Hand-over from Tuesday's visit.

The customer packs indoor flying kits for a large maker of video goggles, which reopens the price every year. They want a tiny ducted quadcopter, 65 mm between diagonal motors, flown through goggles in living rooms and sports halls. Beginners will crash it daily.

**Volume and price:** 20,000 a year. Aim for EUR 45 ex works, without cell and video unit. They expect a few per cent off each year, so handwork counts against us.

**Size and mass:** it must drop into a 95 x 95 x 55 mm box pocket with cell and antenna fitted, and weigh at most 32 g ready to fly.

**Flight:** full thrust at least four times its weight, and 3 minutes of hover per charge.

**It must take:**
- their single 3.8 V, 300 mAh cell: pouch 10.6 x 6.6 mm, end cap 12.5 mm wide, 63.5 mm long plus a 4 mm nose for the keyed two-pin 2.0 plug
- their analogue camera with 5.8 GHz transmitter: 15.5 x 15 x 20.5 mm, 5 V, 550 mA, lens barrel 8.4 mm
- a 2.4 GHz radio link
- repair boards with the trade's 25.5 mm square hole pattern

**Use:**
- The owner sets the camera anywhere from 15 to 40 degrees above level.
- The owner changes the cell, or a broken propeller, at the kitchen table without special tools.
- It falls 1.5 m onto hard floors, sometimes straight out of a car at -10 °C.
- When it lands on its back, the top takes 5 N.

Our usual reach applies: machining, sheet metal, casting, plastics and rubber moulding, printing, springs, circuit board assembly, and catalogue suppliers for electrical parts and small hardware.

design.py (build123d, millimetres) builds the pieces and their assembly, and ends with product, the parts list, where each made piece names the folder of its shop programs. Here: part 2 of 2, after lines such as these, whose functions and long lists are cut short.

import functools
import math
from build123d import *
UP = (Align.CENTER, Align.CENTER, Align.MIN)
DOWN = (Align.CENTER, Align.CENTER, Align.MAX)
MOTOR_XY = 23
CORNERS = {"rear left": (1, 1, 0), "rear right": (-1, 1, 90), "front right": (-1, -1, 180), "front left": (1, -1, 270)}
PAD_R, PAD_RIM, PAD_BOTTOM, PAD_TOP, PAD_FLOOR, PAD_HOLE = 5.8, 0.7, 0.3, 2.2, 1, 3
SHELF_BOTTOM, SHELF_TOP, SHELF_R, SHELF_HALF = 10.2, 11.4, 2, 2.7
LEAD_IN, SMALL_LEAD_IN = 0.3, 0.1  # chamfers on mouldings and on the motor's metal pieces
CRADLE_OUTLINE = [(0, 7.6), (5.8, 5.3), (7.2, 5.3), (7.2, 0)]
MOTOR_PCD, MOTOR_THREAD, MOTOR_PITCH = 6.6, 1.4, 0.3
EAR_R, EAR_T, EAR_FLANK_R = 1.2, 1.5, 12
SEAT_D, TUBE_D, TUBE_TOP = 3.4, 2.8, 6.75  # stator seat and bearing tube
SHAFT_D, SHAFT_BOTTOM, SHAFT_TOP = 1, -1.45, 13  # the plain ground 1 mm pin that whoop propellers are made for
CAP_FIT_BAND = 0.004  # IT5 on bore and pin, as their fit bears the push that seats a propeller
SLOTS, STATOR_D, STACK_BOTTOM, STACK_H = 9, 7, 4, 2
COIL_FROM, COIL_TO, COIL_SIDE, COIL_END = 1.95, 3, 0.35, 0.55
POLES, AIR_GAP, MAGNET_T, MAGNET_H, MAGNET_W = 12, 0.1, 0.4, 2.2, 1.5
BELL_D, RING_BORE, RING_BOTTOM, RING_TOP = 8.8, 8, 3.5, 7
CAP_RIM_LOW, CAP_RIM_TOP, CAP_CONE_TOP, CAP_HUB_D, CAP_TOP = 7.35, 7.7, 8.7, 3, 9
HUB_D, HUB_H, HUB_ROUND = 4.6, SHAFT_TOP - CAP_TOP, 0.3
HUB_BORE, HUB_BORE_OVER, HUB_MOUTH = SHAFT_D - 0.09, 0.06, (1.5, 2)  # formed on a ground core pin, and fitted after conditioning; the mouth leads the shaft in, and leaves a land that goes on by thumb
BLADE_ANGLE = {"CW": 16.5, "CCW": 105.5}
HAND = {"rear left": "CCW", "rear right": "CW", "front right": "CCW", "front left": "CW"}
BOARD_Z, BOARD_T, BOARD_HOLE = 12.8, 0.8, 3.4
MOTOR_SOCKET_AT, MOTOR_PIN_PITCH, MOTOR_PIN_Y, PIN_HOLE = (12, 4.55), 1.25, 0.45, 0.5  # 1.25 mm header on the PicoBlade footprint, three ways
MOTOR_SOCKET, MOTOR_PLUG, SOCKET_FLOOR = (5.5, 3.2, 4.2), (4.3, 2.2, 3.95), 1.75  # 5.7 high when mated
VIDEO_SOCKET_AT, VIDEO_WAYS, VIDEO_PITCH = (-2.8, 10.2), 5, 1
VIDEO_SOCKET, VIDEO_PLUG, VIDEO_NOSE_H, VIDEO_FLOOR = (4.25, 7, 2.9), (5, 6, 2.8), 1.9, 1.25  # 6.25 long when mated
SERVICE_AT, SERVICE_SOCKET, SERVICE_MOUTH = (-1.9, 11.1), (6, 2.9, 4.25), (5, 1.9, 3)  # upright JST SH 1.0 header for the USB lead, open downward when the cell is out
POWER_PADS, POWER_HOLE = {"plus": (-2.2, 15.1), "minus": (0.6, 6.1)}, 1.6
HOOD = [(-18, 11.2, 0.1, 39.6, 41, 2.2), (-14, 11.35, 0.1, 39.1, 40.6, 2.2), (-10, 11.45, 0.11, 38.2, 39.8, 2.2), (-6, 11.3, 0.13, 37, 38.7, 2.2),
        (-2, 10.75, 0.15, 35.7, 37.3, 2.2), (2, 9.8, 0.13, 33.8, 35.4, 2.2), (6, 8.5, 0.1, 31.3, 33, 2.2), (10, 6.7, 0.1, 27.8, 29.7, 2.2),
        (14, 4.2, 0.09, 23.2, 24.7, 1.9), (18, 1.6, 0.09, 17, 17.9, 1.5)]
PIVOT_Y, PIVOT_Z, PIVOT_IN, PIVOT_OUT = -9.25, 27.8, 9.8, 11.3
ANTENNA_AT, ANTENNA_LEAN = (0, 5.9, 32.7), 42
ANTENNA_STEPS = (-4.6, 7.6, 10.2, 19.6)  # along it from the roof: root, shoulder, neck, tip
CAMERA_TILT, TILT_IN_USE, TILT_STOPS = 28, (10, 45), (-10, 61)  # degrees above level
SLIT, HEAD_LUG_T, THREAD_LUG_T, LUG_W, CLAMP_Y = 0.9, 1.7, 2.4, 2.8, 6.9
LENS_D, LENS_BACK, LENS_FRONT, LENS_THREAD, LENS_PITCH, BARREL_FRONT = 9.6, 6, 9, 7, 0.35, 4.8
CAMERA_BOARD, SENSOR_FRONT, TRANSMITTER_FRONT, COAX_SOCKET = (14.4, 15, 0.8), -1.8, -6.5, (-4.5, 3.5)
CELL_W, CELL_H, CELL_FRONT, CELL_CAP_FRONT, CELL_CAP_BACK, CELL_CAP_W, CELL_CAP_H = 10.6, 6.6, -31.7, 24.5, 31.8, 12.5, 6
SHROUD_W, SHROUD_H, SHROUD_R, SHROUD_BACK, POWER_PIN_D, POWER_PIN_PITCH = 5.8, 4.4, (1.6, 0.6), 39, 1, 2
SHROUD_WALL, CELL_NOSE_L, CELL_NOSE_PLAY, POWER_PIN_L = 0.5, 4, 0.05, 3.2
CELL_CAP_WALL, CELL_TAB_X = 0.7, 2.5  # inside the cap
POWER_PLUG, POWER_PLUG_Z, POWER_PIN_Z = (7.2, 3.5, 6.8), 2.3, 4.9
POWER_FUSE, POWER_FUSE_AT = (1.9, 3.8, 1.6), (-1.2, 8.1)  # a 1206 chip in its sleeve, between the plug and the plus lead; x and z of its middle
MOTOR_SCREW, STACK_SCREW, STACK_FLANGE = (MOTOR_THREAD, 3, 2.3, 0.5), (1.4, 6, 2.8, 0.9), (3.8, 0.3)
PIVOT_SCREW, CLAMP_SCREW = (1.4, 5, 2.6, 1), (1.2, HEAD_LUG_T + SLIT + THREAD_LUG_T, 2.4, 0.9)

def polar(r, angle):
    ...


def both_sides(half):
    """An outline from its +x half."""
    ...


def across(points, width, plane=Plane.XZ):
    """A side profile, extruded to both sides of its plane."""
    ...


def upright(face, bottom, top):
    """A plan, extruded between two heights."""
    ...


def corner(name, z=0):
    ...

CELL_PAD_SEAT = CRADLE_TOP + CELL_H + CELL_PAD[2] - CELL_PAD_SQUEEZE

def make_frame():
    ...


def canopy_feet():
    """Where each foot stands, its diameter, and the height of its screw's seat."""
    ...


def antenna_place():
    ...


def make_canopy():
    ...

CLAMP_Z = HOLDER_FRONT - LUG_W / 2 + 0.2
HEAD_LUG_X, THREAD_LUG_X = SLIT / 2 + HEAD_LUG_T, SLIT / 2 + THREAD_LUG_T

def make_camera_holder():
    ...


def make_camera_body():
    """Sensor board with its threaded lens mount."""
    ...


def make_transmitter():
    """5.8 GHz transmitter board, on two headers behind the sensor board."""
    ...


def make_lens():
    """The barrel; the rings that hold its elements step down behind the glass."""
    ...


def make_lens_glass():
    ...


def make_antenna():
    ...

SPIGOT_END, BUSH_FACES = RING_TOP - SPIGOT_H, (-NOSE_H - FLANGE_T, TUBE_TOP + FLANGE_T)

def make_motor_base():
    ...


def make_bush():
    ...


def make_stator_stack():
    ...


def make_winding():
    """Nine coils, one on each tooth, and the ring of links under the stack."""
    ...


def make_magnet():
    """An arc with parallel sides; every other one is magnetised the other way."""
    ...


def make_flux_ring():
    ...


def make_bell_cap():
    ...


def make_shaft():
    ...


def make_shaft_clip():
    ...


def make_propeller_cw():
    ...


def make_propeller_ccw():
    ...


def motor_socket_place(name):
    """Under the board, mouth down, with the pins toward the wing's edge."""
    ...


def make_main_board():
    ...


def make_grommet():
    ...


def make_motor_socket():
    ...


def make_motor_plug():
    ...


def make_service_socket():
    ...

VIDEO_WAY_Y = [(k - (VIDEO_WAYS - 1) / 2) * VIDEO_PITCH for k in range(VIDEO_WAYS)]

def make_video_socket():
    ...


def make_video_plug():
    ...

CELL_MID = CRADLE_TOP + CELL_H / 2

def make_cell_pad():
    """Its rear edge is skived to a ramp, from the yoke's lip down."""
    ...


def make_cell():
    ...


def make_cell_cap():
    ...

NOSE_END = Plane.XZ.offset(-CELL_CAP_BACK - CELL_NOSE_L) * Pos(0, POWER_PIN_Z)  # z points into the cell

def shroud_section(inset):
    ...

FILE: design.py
def make_cell_connector():
    with BuildPart() as connector:
        add(NOSE_END * upright(shroud_section(SHROUD_WALL + CELL_NOSE_PLAY), 0, CELL_NOSE_L))
        chamfer(connector.edges().group_by(Axis.Y)[-1], LEAD_IN)
        with Locations(NOSE_END):
            with GridLocations(POWER_PIN_PITCH, 1, 2, 1):
                Cylinder(POWER_PIN_D / 2, POWER_PIN_L + 0.3, align=UP, mode=Mode.SUBTRACT)
    return connector.part


def make_power_fuse():
    w, length, h = POWER_FUSE
    with BuildPart() as fuse:
        with Locations((POWER_FUSE_AT[0], SHROUD_BACK - length / 2, POWER_FUSE_AT[1])):
            Box(w, length, h)
        fillet(fuse.edges().filter_by(Axis.Y), 0.4)
    return fuse.part


def make_power_plug():
    with BuildPart() as plug:
        with Locations((0, SHROUD_BACK + POWER_PLUG[1] / 2, POWER_PLUG_Z)):
            Box(*POWER_PLUG, align=UP)
        fillet(plug.edges(), 0.5)
        add(NOSE_END * upright(shroud_section(0), CELL_CAP_BACK + CELL_NOSE_L - SHROUD_BACK - 1, CELL_NOSE_L - CELL_NOSE_PLAY))
        add(NOSE_END * upright(shroud_section(SHROUD_WALL), 0, CELL_NOSE_L), mode=Mode.SUBTRACT)
        with Locations(NOSE_END):
            with GridLocations(POWER_PIN_PITCH, 1, 2, 1):
                Cylinder(POWER_PIN_D / 2, POWER_PIN_L, align=UP)
    return plug.part


# Screws

def cross_head_screw(d, length, head_d, head_h):
    with BuildPart() as screw:
        Cylinder(head_d / 2, head_h, align=UP)
        fillet(screw.edges().sort_by(Axis.Z)[-1], 0.55 * head_h)
        Cylinder(d / 2, length, align=DOWN)
        recess = across(both_sides([(0.2 * d, head_h - 0.45), (0.33 * head_d, head_h)]), d / 4)
        add([recess, recess.rotate(Axis.Z, 90)], mode=Mode.SUBTRACT)
    return screw.part


def make_motor_screw():
    return cross_head_screw(*MOTOR_SCREW)


def make_stack_screw():
    with BuildPart() as screw:
        Cylinder(STACK_FLANGE[0] / 2, STACK_FLANGE[1], align=UP)
        add(cross_head_screw(*STACK_SCREW))
    return screw.part


def make_pivot_screw():
    return cross_head_screw(*PIVOT_SCREW)


def make_clamp_screw():
    return cross_head_screw(*CLAMP_SCREW)


CAMERA = Location((0, PIVOT_Y, PIVOT_Z), (90 - CAMERA_TILT, 0, 0))
VIDEO_PORT = Pos(*VIDEO_SOCKET_AT, BOARD_Z + BOARD_T)


# Wiring

MOTOR_WIRE_D, TWIST_R, TWIST_PITCH, TWIST_START = 0.6, 0.75, 9, 190  # 30 AWG
MOTOR_LEAD = [(20.3, 20.3, 4.3), (18.8, 17.6, 3.8), (16.4, 13, 3.7), (14.3, 9, 4.2), (12.9, 6, 5)]
POWER_WIRE_D, PLUG_TRAVEL = 1.3, 5  # 22 AWG; each lead makes a bow under the board, as slack for pulling the plug
POWER_LEADS = {"minus": ("#1450d2", [(1.6, 5.7, 10.1), (4.3, 6, 9), (6.5, 9.2, 8.9), (6.3, 13.5, 9.2), (5.3, 19, 8.9), (4.3, 26, 8.7), (2.5, 32.5, 8.3), (0.9, 37, 8.1), (0.8, SHROUD_BACK, 8.1)]),
               "plus": ("#f2f2f0", [(-1.2, 14.4, 10.1), (1.4, 14.1, 9), (3.7, 16.3, 8.9), (3.6, 20, 8.9), (2.6, 26, 8.7), (-0.4, 31.5, 8.3), (POWER_FUSE_AT[0], SHROUD_BACK - POWER_FUSE[1], POWER_FUSE_AT[1])])}
VIDEO_WIRE_D, VIDEO_COLOURS = 0.6, ("#d8c820", "#d01818", "#141414", "#16261c", "#161e34")  # 32 AWG
# The harness's middle wire, and the way to its neighbour; the loop has slack for the camera's whole tilt
VIDEO_LOOP = [((-9, 7.4, 16.5), (-0.3, 0.3, -0.7)), ((-3.6, 0.7, 16.5), (-0.4, -0.7, -0.5)), ((0.2, -0.9, 16.4), (-0.3, -0.9, 0.2)), ((4.6, -3.2, 19), (-0.9, -0.4, 0.2))]
VIDEO_PADS = (4.2, 1.6)  # middle of their row on the transmitter's back
COAX_D = 0.8
COAX_LOOP = [(2.2, 2.7, -10), (0.3, -1.8, -9.9), (-3.7, -1, -9)]  # slack behind the transmitter, in the camera's axes


def run(points, first, last, bodies=None):
    """Cable points, each with the direction of a smooth way through them."""
    points = [Vector(p) for p in points]
    chords = [b - a for a, b in zip(points, points[1:])]
    ways = [Vector(first), *(a / a.length**2 + b / b.length**2 for a, b in zip(chords, chords[1:])), Vector(last)]
    return [[body, list(p), list(way.normalized())] for body, p, way in zip(bodies or ["frame"] * len(points), points, ways)]


def motor_wire(name, phase):
    """One of three twisted wires, from under the winding to its way in the plug."""
    sx, sy, _ = CORNERS[name]
    spine = Edge.make_spline([Vector(p) for p in MOTOR_LEAD])
    points = []
    for k in range(1, 8):
        along = spine % (k / 8)
        side = along.cross(Vector(0, 0, 1)).normalized()
        u, v = polar(TWIST_R, TWIST_START + 120 * phase + 360 * spine.length * (1 - k / 8) / TWIST_PITCH)
        points.append(spine @ (k / 8) + side * u + side.cross(along) * v)
    mouth = Vector(MOTOR_SOCKET_AT[0] + (phase - 1) * MOTOR_PIN_PITCH, MOTOR_SOCKET_AT[1], BOARD_Z - SOCKET_FLOOR - MOTOR_PLUG[2])
    start = Vector(MOTOR_XY, MOTOR_XY, PAD_TOP + STACK_BOTTOM - COIL_END) + Vector(polar(COIL_TO - 0.5, 185 + 40 * phase))
    return run([(sx * p.X, sy * p.Y, p.Z) for p in (start, *points, mouth)], (-0.4 * sx, -0.4 * sy, -1), (0, 0, 1))


def power_wire(pole):
    way = POWER_LEADS[pole][1]
    return run([(*POWER_PADS[pole], BOARD_Z), *way], (0, 0, -1), (0, 1, 0), ["frame"] + ["power plug" if y >= SHROUD_BACK - POWER_FUSE[1] else "frame" for _, y, _ in way])


def cell_lead(side):
    return run([(side * CELL_TAB_X, CELL_CAP_FRONT, CELL_MID), (side * POWER_PIN_PITCH / 2, CELL_CAP_BACK, POWER_PIN_Z)], (0, 1, 0), (0, 1, 0), ["battery"] * 2)


def video_wire(way):
    """One wire of the flat harness, from the plug round the right side and up to the transmitter's back."""
    spread = VIDEO_WAY_Y[-1 - way] / VIDEO_PITCH
    plug = (VIDEO_PORT * Pos(VIDEO_SOCKET[0] / 2 - VIDEO_FLOOR - VIDEO_PLUG[0], VIDEO_WAY_Y[-1 - way], VIDEO_SOCKET[2] / 2)).position
    loop = [Vector(p) + Vector(side).normalized() * spread * (VIDEO_WIRE_D + 0.15) for p, side in VIDEO_LOOP]
    pad = (CAMERA * Pos(VIDEO_PADS[0] - spread * VIDEO_PITCH, VIDEO_PADS[1], TRANSMITTER_FRONT - CAMERA_BOARD[2] - VIDEO_WIRE_D / 2)).position
    return run([plug, *loop, pad], (-1, 0, 0), (0, 0, 1), ["frame"] * 4 + ["camera"] * 2)


def coax():
    """From the antenna's root, round a loop, and into the side of its plug."""
    root = (antenna_place() * Pos(0, 0, ANTENNA_STEPS[0])).position
    loop = [(CAMERA * Pos(p)).position for p in (*COAX_LOOP, (COAX_SOCKET[0], COAX_SOCKET[1] - 1, TRANSMITTER_FRONT - CAMERA_BOARD[2] - 0.8))]
    return run([root, *loop], (0, *polar(-1, 90 - ANTENNA_LEAN)), (0, *polar(1, 105 - CAMERA_TILT)), ["frame"] + ["camera"] * 4)


if __name__ == "__main__":
    motors = [corner(name, PAD_TOP) for name in CORNERS]
    sockets = [motor_socket_place(name) for name in CORNERS]
    pivots = [CAMERA * Location((side * PIVOT_OUT, 0, 0), (0, side * 90, 0)) for side in (1, -1)]
    hubs = {hand: [Location((sx * MOTOR_XY, sy * MOTOR_XY, PAD_TOP + CAP_TOP), (0, 0, BLADE_ANGLE[hand])) for name, (sx, sy, _) in CORNERS.items() if HAND[name] == hand] for hand in BLADE_ANGLE}
    base, bush, stack, winding, magnet, ring = make_motor_base(), make_bush(), make_stator_stack(), make_winding(), make_magnet(), make_flux_ring()
    cap, shaft, clip, cw, ccw, grommet = make_bell_cap(), make_shaft(), make_shaft_clip(), make_propeller_cw(), make_propeller_ccw(), make_grommet()
    socket, plug, motor_screw, stack_screw, pivot_screw = make_motor_socket(), make_motor_plug(), make_motor_screw(), make_stack_screw(), make_pivot_screw()
    assembly = Compound(children=[
        Location() * make_frame(),  # Frame-1
        Location() * make_canopy(),  # Canopy-1
        *[at * base for at in motors],  # Motor base
        *[at * end * bush for at in motors for end in (Pos(0, 0, BUSH_FACES[0]), Location((0, 0, BUSH_FACES[1]), (180, 0, 0)))],  # Bush
        *[at * stack for at in motors],  # Stator stack
        *[at * winding for at in motors],  # Winding
        *[at * ring for at in motors],  # Flux ring
        *[at * Rot(0, 0, 360 * k / POLES) * magnet for at in motors for k in range(0, POLES, 2)],  # North magnet
        *[at * Rot(0, 0, 360 * k / POLES) * magnet for at in motors for k in range(1, POLES, 2)],  # South magnet
        *[at * cap for at in motors],  # Bell cap
        *[at * shaft for at in motors],  # Shaft
        *[at * clip for at in motors],  # Shaft clip
        *[at * Rot(0, 0, 120 * k) * Location((MOTOR_PCD / 2, 0, -PAD_FLOOR), (180, 0, 0)) * motor_screw for at in motors for k in range(3)],  # Motor screw
        *[at * cw for at in hubs["CW"]],  # Propeller CW
        *[at * ccw for at in hubs["CCW"]],  # Propeller CCW
        Pos(0, 0, BOARD_Z) * make_main_board(),  # Main board-1
        *[Pos(*at, SHELF_TOP) * grommet for at, _, _ in canopy_feet()],  # Grommet
        *[at * socket for at in sockets],  # Motor socket
        *[at * plug for at in sockets],  # Motor plug
        VIDEO_PORT * make_video_socket(),  # Video socket-1
        VIDEO_PORT * make_video_plug(),  # Video plug-1
        Pos(*SERVICE_AT, BOARD_Z) * make_service_socket(),  # Service socket-1
        *[Pos(*at, seat) * stack_screw for at, _, seat in canopy_feet()],  # Stack screw
        CAMERA * make_camera_holder(),  # Camera holder-1
        CAMERA * make_camera_body(),  # Camera body-1
        CAMERA * make_transmitter(),  # Video transmitter-1
        CAMERA * make_lens(),  # Lens-1
        CAMERA * make_lens_glass(),  # Lens glass-1
        *[at * pivot_screw for at in pivots],  # Pivot screw
        CAMERA * Location((HEAD_LUG_X, CLAMP_Y, CLAMP_Z), (0, 90, 0)) * make_clamp_screw(),  # Clamp screw-1
        antenna_place() * make_antenna(),  # Antenna-1
        Pos(0, 0, CELL_PAD_SEAT) * make_cell_pad(),  # Cell pad-1
        Location() * make_cell(),  # Cell-1
        Location() * make_cell_cap(),  # Cell cap-1
        Location() * make_cell_connector(),  # Cell connector-1
        Location() * make_power_plug(),  # Power plug-1
        Location() * make_power_fuse(),  # Power fuse-1
    ])

    MOTORS = list(enumerate(CORNERS, 1))
    PROPELLERS = {name: f"Propeller {HAND[name]}-{[n for n in CORNERS if HAND[n] == HAND[name]].index(name) + 1}" for name in CORNERS}
    ABOVE, BELOW, BEHIND = [0, 0, 1], [0, 0, -1], [0, 1, 0]
    LENS_WAY, ANTENNA_WAY = [0, *polar(1, 180 - CAMERA_TILT)], [0, *polar(1, 90 - ANTENNA_LEAN)]
    STATOR = "wound stator 0702, 9 slots, 30000 rpm/V, 3.8 V 4.5 A, with three 30 AWG leads"
    VIDEO_UNIT = "FPV camera with 5.8 GHz 150 mW video transmitter, 5 V 550 mA, 15.5 x 15 x 20.5"
    LENS = "wide-angle lens M7 x 0.35"
    BATTERY = "LiHV battery 1S 3.8 V 300 mAh 95C with 2.0 whoop connector"
    CELL_PARTS = ["Cell-1", "Cell cap-1", "Cell connector-1"]
    CELL_TRAVEL = [CRADLE_OUTLINE[0][1] - end for end in (CELL_CAP_FRONT, CELL_FRONT)]  # from its cap on the rear strap to its nose behind it

    def copies(piece, motor, count):
        return [f"{piece}-{(motor - 1) * count + k + 1}" for k in range(count)]

    def each(piece, count=4):
        return copies(piece, 1, count)

    def magnets(motor):
        return [copy for pole in ("North", "South") for copy in copies(f"{pole} magnet", motor, POLES // 2)]

    def screw(name, sizes, pitch, grams):
        thread = {"male": True, "d": sizes[0], "pitch": pitch, "from": [0, 0, 0], "to": [0, 0, -sizes[1]]}
        return {"bought": name, "material": "steel", "finish": "nickel", "grams": grams, "threads": [thread]}

    def spin(turns):
        return {f"{name} rotor": 360 * turns * (1 if HAND[name] == "CCW" else -1) for name in CORNERS}

    def motor_steps(k):
        return {"group": f"motor {k}", "steps": [
            {"put": [f"Motor base-{k}"]},
            {"put": [f"Bush-{2 * k - 1}"], "from": BELOW, "travel": 4},
            {"put": [f"Bush-{2 * k}"], "from": ABOVE, "travel": 4},  # then one sizing pin goes through both bushes
            {"put": [f"Stator stack-{k}", f"Winding-{k}"], "from": ABOVE, "travel": 8},
            {"group": f"bell {k}", "steps": [
                {"put": [f"Bell cap-{k}"]},
                {"put": [f"Flux ring-{k}"], "from": BELOW, "travel": 4},
                *({"put": [magnet], "from": BELOW, "travel": 5} for magnet in magnets(k)),
                {"put": [f"Shaft-{k}"], "from": BELOW, "travel": 13}]},  # plain end first, against the depth stop of the press
            {"put": [f"@bell {k}"], "from": ABOVE, "travel": 12},
            {"put": [f"Shaft clip-{k}"], "from": list(-corner(list(CORNERS)[k - 1]).x_axis.direction), "travel": 3}]}

    product = {
        "name": "65 mm ducted FPV quadcopter",
        "yearly": 20000,
        "balances": True,
        "pieces": {
            "Frame": {"folder": "frame", "material": "PP", "finish": "#262626 plastic"},
            "Canopy": {"folder": "canopy", "material": "PA6", "finish": "#2e2e2e plastic"},
            "Camera holder": {"folder": "camera_holder", "material": "PA6", "finish": "#2a2a2a plastic"},
            "Propeller CW": {"folder": "propeller_cw", "material": "PA6", "finish": "#808080 plastic"},
            "Propeller CCW": {"folder": "propeller_ccw", "material": "PA6", "finish": "#808080 plastic"},
            "Main board": {"folder": "main_board", "material": "FR4", "finish": "black plastic"},
            "Motor base": {"folder": "motor_base", "material": "aluminium 6061-T6", "finish": "black anodised",
                           "threads": [{"male": False, "d": MOTOR_THREAD, "pitch": MOTOR_PITCH, "from": [*at, 0], "to": [*at, EAR_T]} for at in (polar(MOTOR_PCD / 2, 120 * k) for k in range(3))]},
            "Bell cap": {"folder": "bell_cap", "material": "aluminium 6061-T6", "finish": "black anodised"},
            "Flux ring": {"folder": "flux_ring", "material": "free-cutting steel 11SMnPb30", "finish": "blackened steel"},
            "Shaft": {"folder": "shaft", "material": "stainless steel 420", "finish": "stainless steel"},
            "Stator stack": {"bought": STATOR, "material": "electrical steel M270-35A", "finish": "#1f7a32 paint", "grams": 0.26},
            "Winding": {"bought": STATOR, "material": "copper", "finish": "#d0962a paint", "grams": 0.2},
            **{f"{pole} magnet": {"bought": f"arc magnet NdFeB N52, R3.6 x 0.4 x 1.5 x 2.2, {pole.lower()} pole inside", "material": "NdFeB", "finish": "nickel", "grams": 0.01} for pole in ("North", "South")},
            "Bush": {"bought": "oiled sintered bronze flanged bush 1 x 2 x 1.5", "material": "sintered bronze", "finish": "bronze", "grams": 0.027},
            "Shaft clip": {"bought": "E-clip DIN 6799 0.8", "material": "spring steel", "finish": "blackened steel", "grams": 0.003, "flexible": True},
            "Grommet": {"bought": "flight controller grommet for a 3.4 mm hole", "material": "silicone", "finish": "black rubber", "grams": 0.045},
            "Motor socket": {"bought": "upright wire-to-board header, 1.25 mm pitch, 3 ways", "material": "PA6", "finish": "#c9c5b6 plastic", "grams": 0.07},
            "Motor plug": {"bought": "crimp plug, 1.25 mm pitch, 3 ways", "material": "PA6", "finish": "#c9c5b6 plastic", "grams": 0.05},
            "Video socket": {"bought": "JST SH SM05B-SRSS header, 5 ways", "material": "PA6", "finish": "#c9c5b6 plastic", "grams": 0.09},
            "Video plug": {"bought": "JST SH SHR-05V-S crimp plug, 5 ways", "material": "PA6", "finish": "#dedbd0 plastic", "grams": 0.05},
            "Service socket": {"bought": "JST SH BM04B-SRSS header, 4 ways", "material": "PA6", "finish": "#c9c5b6 plastic", "grams": 0.08},
            "Camera body": {"bought": VIDEO_UNIT, "material": "FR4", "finish": "#242424 plastic", "grams": 0.9,
                            "threads": [{"male": False, "d": LENS_THREAD, "pitch": LENS_PITCH, "from": [0, 0, BARREL_FRONT], "to": [0, 0, 0]}]},
            "Video transmitter": {"bought": VIDEO_UNIT, "material": "FR4", "finish": "#161616 plastic", "grams": 1.5},
            "Lens": {"bought": LENS, "material": "PC", "finish": "#222222 plastic", "grams": 0.8,
                     "threads": [{"male": True, "d": LENS_THREAD, "pitch": LENS_PITCH, "from": [0, 0, LENS_BACK - 0.4], "to": [0, 0, 0.5]}]},
            "Lens glass": {"bought": LENS, "material": "glass", "finish": "dark grey clear", "grams": 0.07},
            "Antenna": {"bought": "5.8 GHz sleeved dipole antenna with snap-in root and U.FL lead", "material": "TPE", "finish": "#2c2c2c rubber", "grams": 0.55},
            "Cell pad": {"bought": "sponge rubber pad 11 x 7 x 3 with one skived edge, self-adhesive for polyolefins", "material": "foam", "finish": "black rubber", "grams": 0.04},
            "Cell": {"bought": BATTERY, "finish": "#303030 plastic", "grams": 7},
            "Cell cap": {"bought": BATTERY, "material": "ABS", "finish": "#1c1c1c plastic", "grams": 0.4},
            "Cell connector": {"bought": BATTERY, "material": "PA6", "finish": "white plastic", "grams": 0.3},
            "Power plug": {"bought": "keyed 2.0 whoop power plug, two 1 mm pins, 15 A continuous", "material": "PA6", "finish": "white plastic", "grams": 0.35},
            "Power fuse": {"bought": "chip fuse 1206, 20 A, in a shrink sleeve", "finish": "black plastic", "grams": 0.03},
            "Motor screw": screw("cross-head screw M1.4 x 3 with thread lock", MOTOR_SCREW, MOTOR_PITCH, 0.04),
            "Stack screw": screw("flanged pan-head screw for plastics 1.4 x 6", STACK_SCREW, -0.45, 0.11),
            "Pivot screw": screw("pan-head screw for plastics 1.4 x 5", PIVOT_SCREW, -0.45, 0.08),
            "Clamp screw": screw("pan-head screw for plastics 1.2 x 5", CLAMP_SCREW, -0.4, 0.06),
        },

        "bodies": {
            "frame": ["Frame-1"],
            **{f"{name} rotor": [f"Bell cap-{k}", f"Flux ring-{k}", f"Shaft-{k}", f"Shaft clip-{k}", PROPELLERS[name], *magnets(k)] for k, name in MOTORS},
            "camera": ["Camera holder-1", "Camera body-1", "Video transmitter-1", "Lens-1", "Lens glass-1", "Clamp screw-1", *each("Pivot screw", 2)],
            "battery": CELL_PARTS,
            "power plug": ["Power plug-1", "Power fuse-1"],
        },
        "joins": [
            *[join for k, name in MOTORS for join in (
                *([bush, f"Motor base-{k}", "press"] for bush in copies("Bush", k, 2)),  # their bores are sized in line after pressing
                *([magnet, f"Flux ring-{k}", "glue"] for magnet in magnets(k)),
                [f"Stator stack-{k}", f"Motor base-{k}", "glue"],
                [f"Bell cap-{k}", f"Flux ring-{k}", "glue"],
                [f"Shaft-{k}", f"Bell cap-{k}", "press"],
                [f"Shaft clip-{k}", f"Shaft-{k}", "clamp"],
                [PROPELLERS[name], f"Shaft-{k}", "press"],
                [f"Motor socket-{k}", "Main board-1", "solder"],
                [f"Motor plug-{k}", f"Motor socket-{k}", "press"])],
            ["Video socket-1", "Main board-1", "solder"],
            ["Service socket-1", "Main board-1", "solder"],
            ["Video plug-1", "Video socket-1", "press"],
            ["Camera holder-1", "Camera body-1", "clamp"],
            ["Lens-1", "Camera body-1", "glue"],  # a dab on its thread, after focusing
            ["Antenna-1", "Canopy-1", "snap"],
            ["Cell pad-1", "Frame-1", "glue"],
            ["Power fuse-1", "Power plug-1", "solder"],
        ],
        "joints": [
            *[{"name": f"{name} rotor", "type": "hinge", "on": "frame", "moves": f"{name} rotor", "at": list(corner(name, PAD_TOP + TUBE_TOP / 2).position), "axis": ABOVE} for name in CORNERS],
            # The pivot screws clamp the cheeks on the arms; they form their own threads, whose drag locks them. They are eased to set the tilt
            {"name": "camera tilt", "type": "hinge", "on": "frame", "moves": "camera", "at": [0, PIVOT_Y, PIVOT_Z], "axis": [-1, 0, 0],
             "range": [angle - CAMERA_TILT for angle in TILT_STOPS], "holds_by": ["Camera holder-1", "Canopy-1"]},
            {"name": "battery", "type": "slide", "on": "frame", "moves": "battery", "at": [0, 0, CELL_MID], "axis": BEHIND,
             "range": CELL_TRAVEL, "comes_out": True, "holds_by": ["Cell pad-1", "Cell-1"]},
            {"name": "power plug", "type": "slide", "on": "battery", "moves": "power plug", "at": [0, SHROUD_BACK, POWER_PIN_Z], "axis": BEHIND, "range": [0, PLUG_TRAVEL], "loose": True},
        ],
        "stops": [*({"joint": "camera tilt", "at": angle - CAMERA_TILT, "between": ["Canopy-1", copy]} for angle, copy in zip(TILT_STOPS, ("Video transmitter-1", "Camera body-1"))),
                  {"joint": "battery", "at": CELL_TRAVEL[0], "between": ["Frame-1", "Cell cap-1"]}],
        # Direct drive at 0.32 mN m/A: 2.5 A rated, 4.5 A peak. The propeller takes the peak torque at about 60,000 rpm, and gives 0.35 N there
        "drives": [{"joint": f"{name} rotor", "by": [f"Stator stack-{k}", f"Flux ring-{k}"], "rated": 0.0008, "peak": 0.0014, "speed": 60000 * 6, "brake": False} for k, name in MOTORS],
        # Rails
        #   VBAT  cell, 3.8 V (4.35 V full), 4.5 A in hover; 16 to 18 A for seconds, when the cell sags to 3 V: keyed plug, 22 AWG pair, white to J1 and blue to J2, then inner planes.
        #         A 20 A fuse in the plus lead at the plug is to blow on a short; how fast is to be tested. The processor limits the bursts.
        #         There is no low-voltage cut-off, which would drop the craft: the processor reads the cell's voltage and warns in the video
        #   +5V   synchronous step-up on the main board, 1.5 A: video unit (550 mA) and the 3.3 V regulator (200 mA)
        #   +3V3  regulator, 500 mA, from +5V or from USB: flight processor, gyro, flash, video overlay and radio; the drive controllers run on VBAT
        # Loads
        #   motors 1 to 4: three half bridges each (5 A), commutated by back-EMF; sockets J3 to J6, three twisted 30 AWG wires each
        #   video unit: socket J7, flat harness (video in, 5 V, ground, video out, control); antenna: coaxial lead
        #   radio: matched chip aerial on the board; set-up and firmware: USB lead in socket J8, under the rear wing
        #   stop: the radio's arming switch cuts the bridges, and pulling the power plug isolates the craft; no brakes, encoders or fans
        "cables": [
            *[{"d": MOTOR_WIRE_D, "finish": "black rubber", "through": motor_wire(name, phase)} for name in CORNERS for phase in range(3)],
            *[{"d": POWER_WIRE_D, "finish": f"{colour} plastic", "through": power_wire(pole)} for pole, (colour, _) in POWER_LEADS.items()],
            *[{"d": 1, "finish": "nickel", "through": cell_lead(side)} for side in (1, -1)],
            *[{"d": VIDEO_WIRE_D, "finish": f"{colour} plastic", "through": video_wire(way)} for way, colour in enumerate(VIDEO_COLOURS)],
            {"d": COAX_D, "finish": "black rubber", "through": coax()},
        ],
        "order": [
            {"put": ["Frame-1"]},
            {"put": ["Cell pad-1"], "from": BELOW, "travel": 10},
            *[step for k, _ in MOTORS for step in (motor_steps(k), {"put": [f"@motor {k}"], "from": ABOVE, "travel": 20})],
            {"put": each("Motor screw", 12), "from": BELOW, "travel": 6},
            {"group": "board", "steps": [
                {"put": ["Main board-1"]},
                {"put": [*each("Motor socket"), "Service socket-1"], "from": BELOW, "travel": 4},
                {"put": ["Video socket-1"], "from": ABOVE, "travel": 4},
                {"put": each("Grommet"), "from": BELOW, "travel": 6},
                {"put": each("Motor plug"), "from": BELOW, "travel": 5},  # the plugs go in with the board off its posts, as braces and a hoop stand before the sockets
                {"put": ["Video plug-1"], "from": [-1, 0, 0], "travel": 6}]},
            {"put": ["@board"], "from": ABOVE, "travel": 15},
            {"group": "canopy", "steps": [
                {"put": ["Canopy-1"]},
                {"put": ["Antenna-1"], "from": ANTENNA_WAY, "travel": 8},
                {"group": "camera", "steps": [
                    {"put": ["Camera body-1", "Video transmitter-1"]},
                    {"put": ["Camera holder-1"], "from": LENS_WAY, "travel": 10},
                    {"put": ["Clamp screw-1"], "from": [1, 0, 0], "travel": 6}]},
                {"put": ["@camera"], "path": [[0, 1.5, -3], [0, 0, -22]]},
                *[{"put": [f"Pivot screw-{k}"], "from": [side, 0, 0], "travel": 7} for k, side in ((1, 1), (2, -1))]]},
            {"put": ["@canopy"], "from": ABOVE, "travel": 15},
            {"put": each("Stack screw"), "from": ABOVE, "travel": 25},
            # The lens is out while the holder's ring goes on and the front stack screw goes in; later, that screw is reached with the camera tilted right up
            {"put": ["Lens-1", "Lens glass-1"], "from": LENS_WAY, "travel": 12},
            *[{"put": [PROPELLERS[name]], "path": [[0, 0, 7], [10 * sx, 10 * sy, 30]]} for name, (sx, sy, _) in CORNERS.items()],
            {"put": CELL_PARTS, "from": BEHIND, "travel": 75},
            {"group": "fused plug", "steps": [
                {"put": ["Power plug-1"]},
                {"put": ["Power fuse-1"], "from": [0, -1, 0], "travel": 5}]},
            {"put": ["@fused plug"], "from": BEHIND, "travel": PLUG_TRAVEL},
        ],
        "show": [
            {"move": {"camera tilt": TILT_IN_USE[0] - CAMERA_TILT}, "seconds": 0.8},
            {"move": {"camera tilt": TILT_IN_USE[1] - CAMERA_TILT}, "seconds": 1},
            {"move": {"camera tilt": 0, **spin(1)}, "seconds": 1.2},
            {"move": spin(9), "seconds": 3, "steady": True},
        ],
        "tolerances": {**{f"Propeller {hand}": {"features": [{"at": [0, 0, (HUB_MOUTH[1] + HUB_H) / 2], "size": [0, HUB_BORE_OVER]}]} for hand in BLADE_ANGLE},
                       "Bell cap": {"features": [{"at": [0, 0, (RING_TOP + CAP_TOP) / 2], "size": [0, CAP_FIT_BAND]}]},
                       "Shaft": {"features": [{"at": [SHAFT_D / 2, 0, CAP_TOP], "size": [-CAP_FIT_BAND, 0]}]}},
        "spec": {
            "grams": 28,  # take-off mass with the cell
            "size": [82, None, None], "volts": 3.8,
            "loads": [*({"on": propeller, "newtons": 0.35, "way": ABOVE} for propeller in PROPELLERS.values()),  # full thrust
                      {"on": "Propeller CW-1", "newtons": 70, "way": BELOW, "at": list((corner("rear right", PAD_TOP + SHAFT_TOP) * Pos(HUB_BORE, 0)).position)},  # a thumb pressing its hub on
                      {"on": "Canopy-1", "newtons": 5, "way": BELOW, "at": [0, HOOD[5][0], HOOD[5][4]]}],  # landing on its back
        },
    }
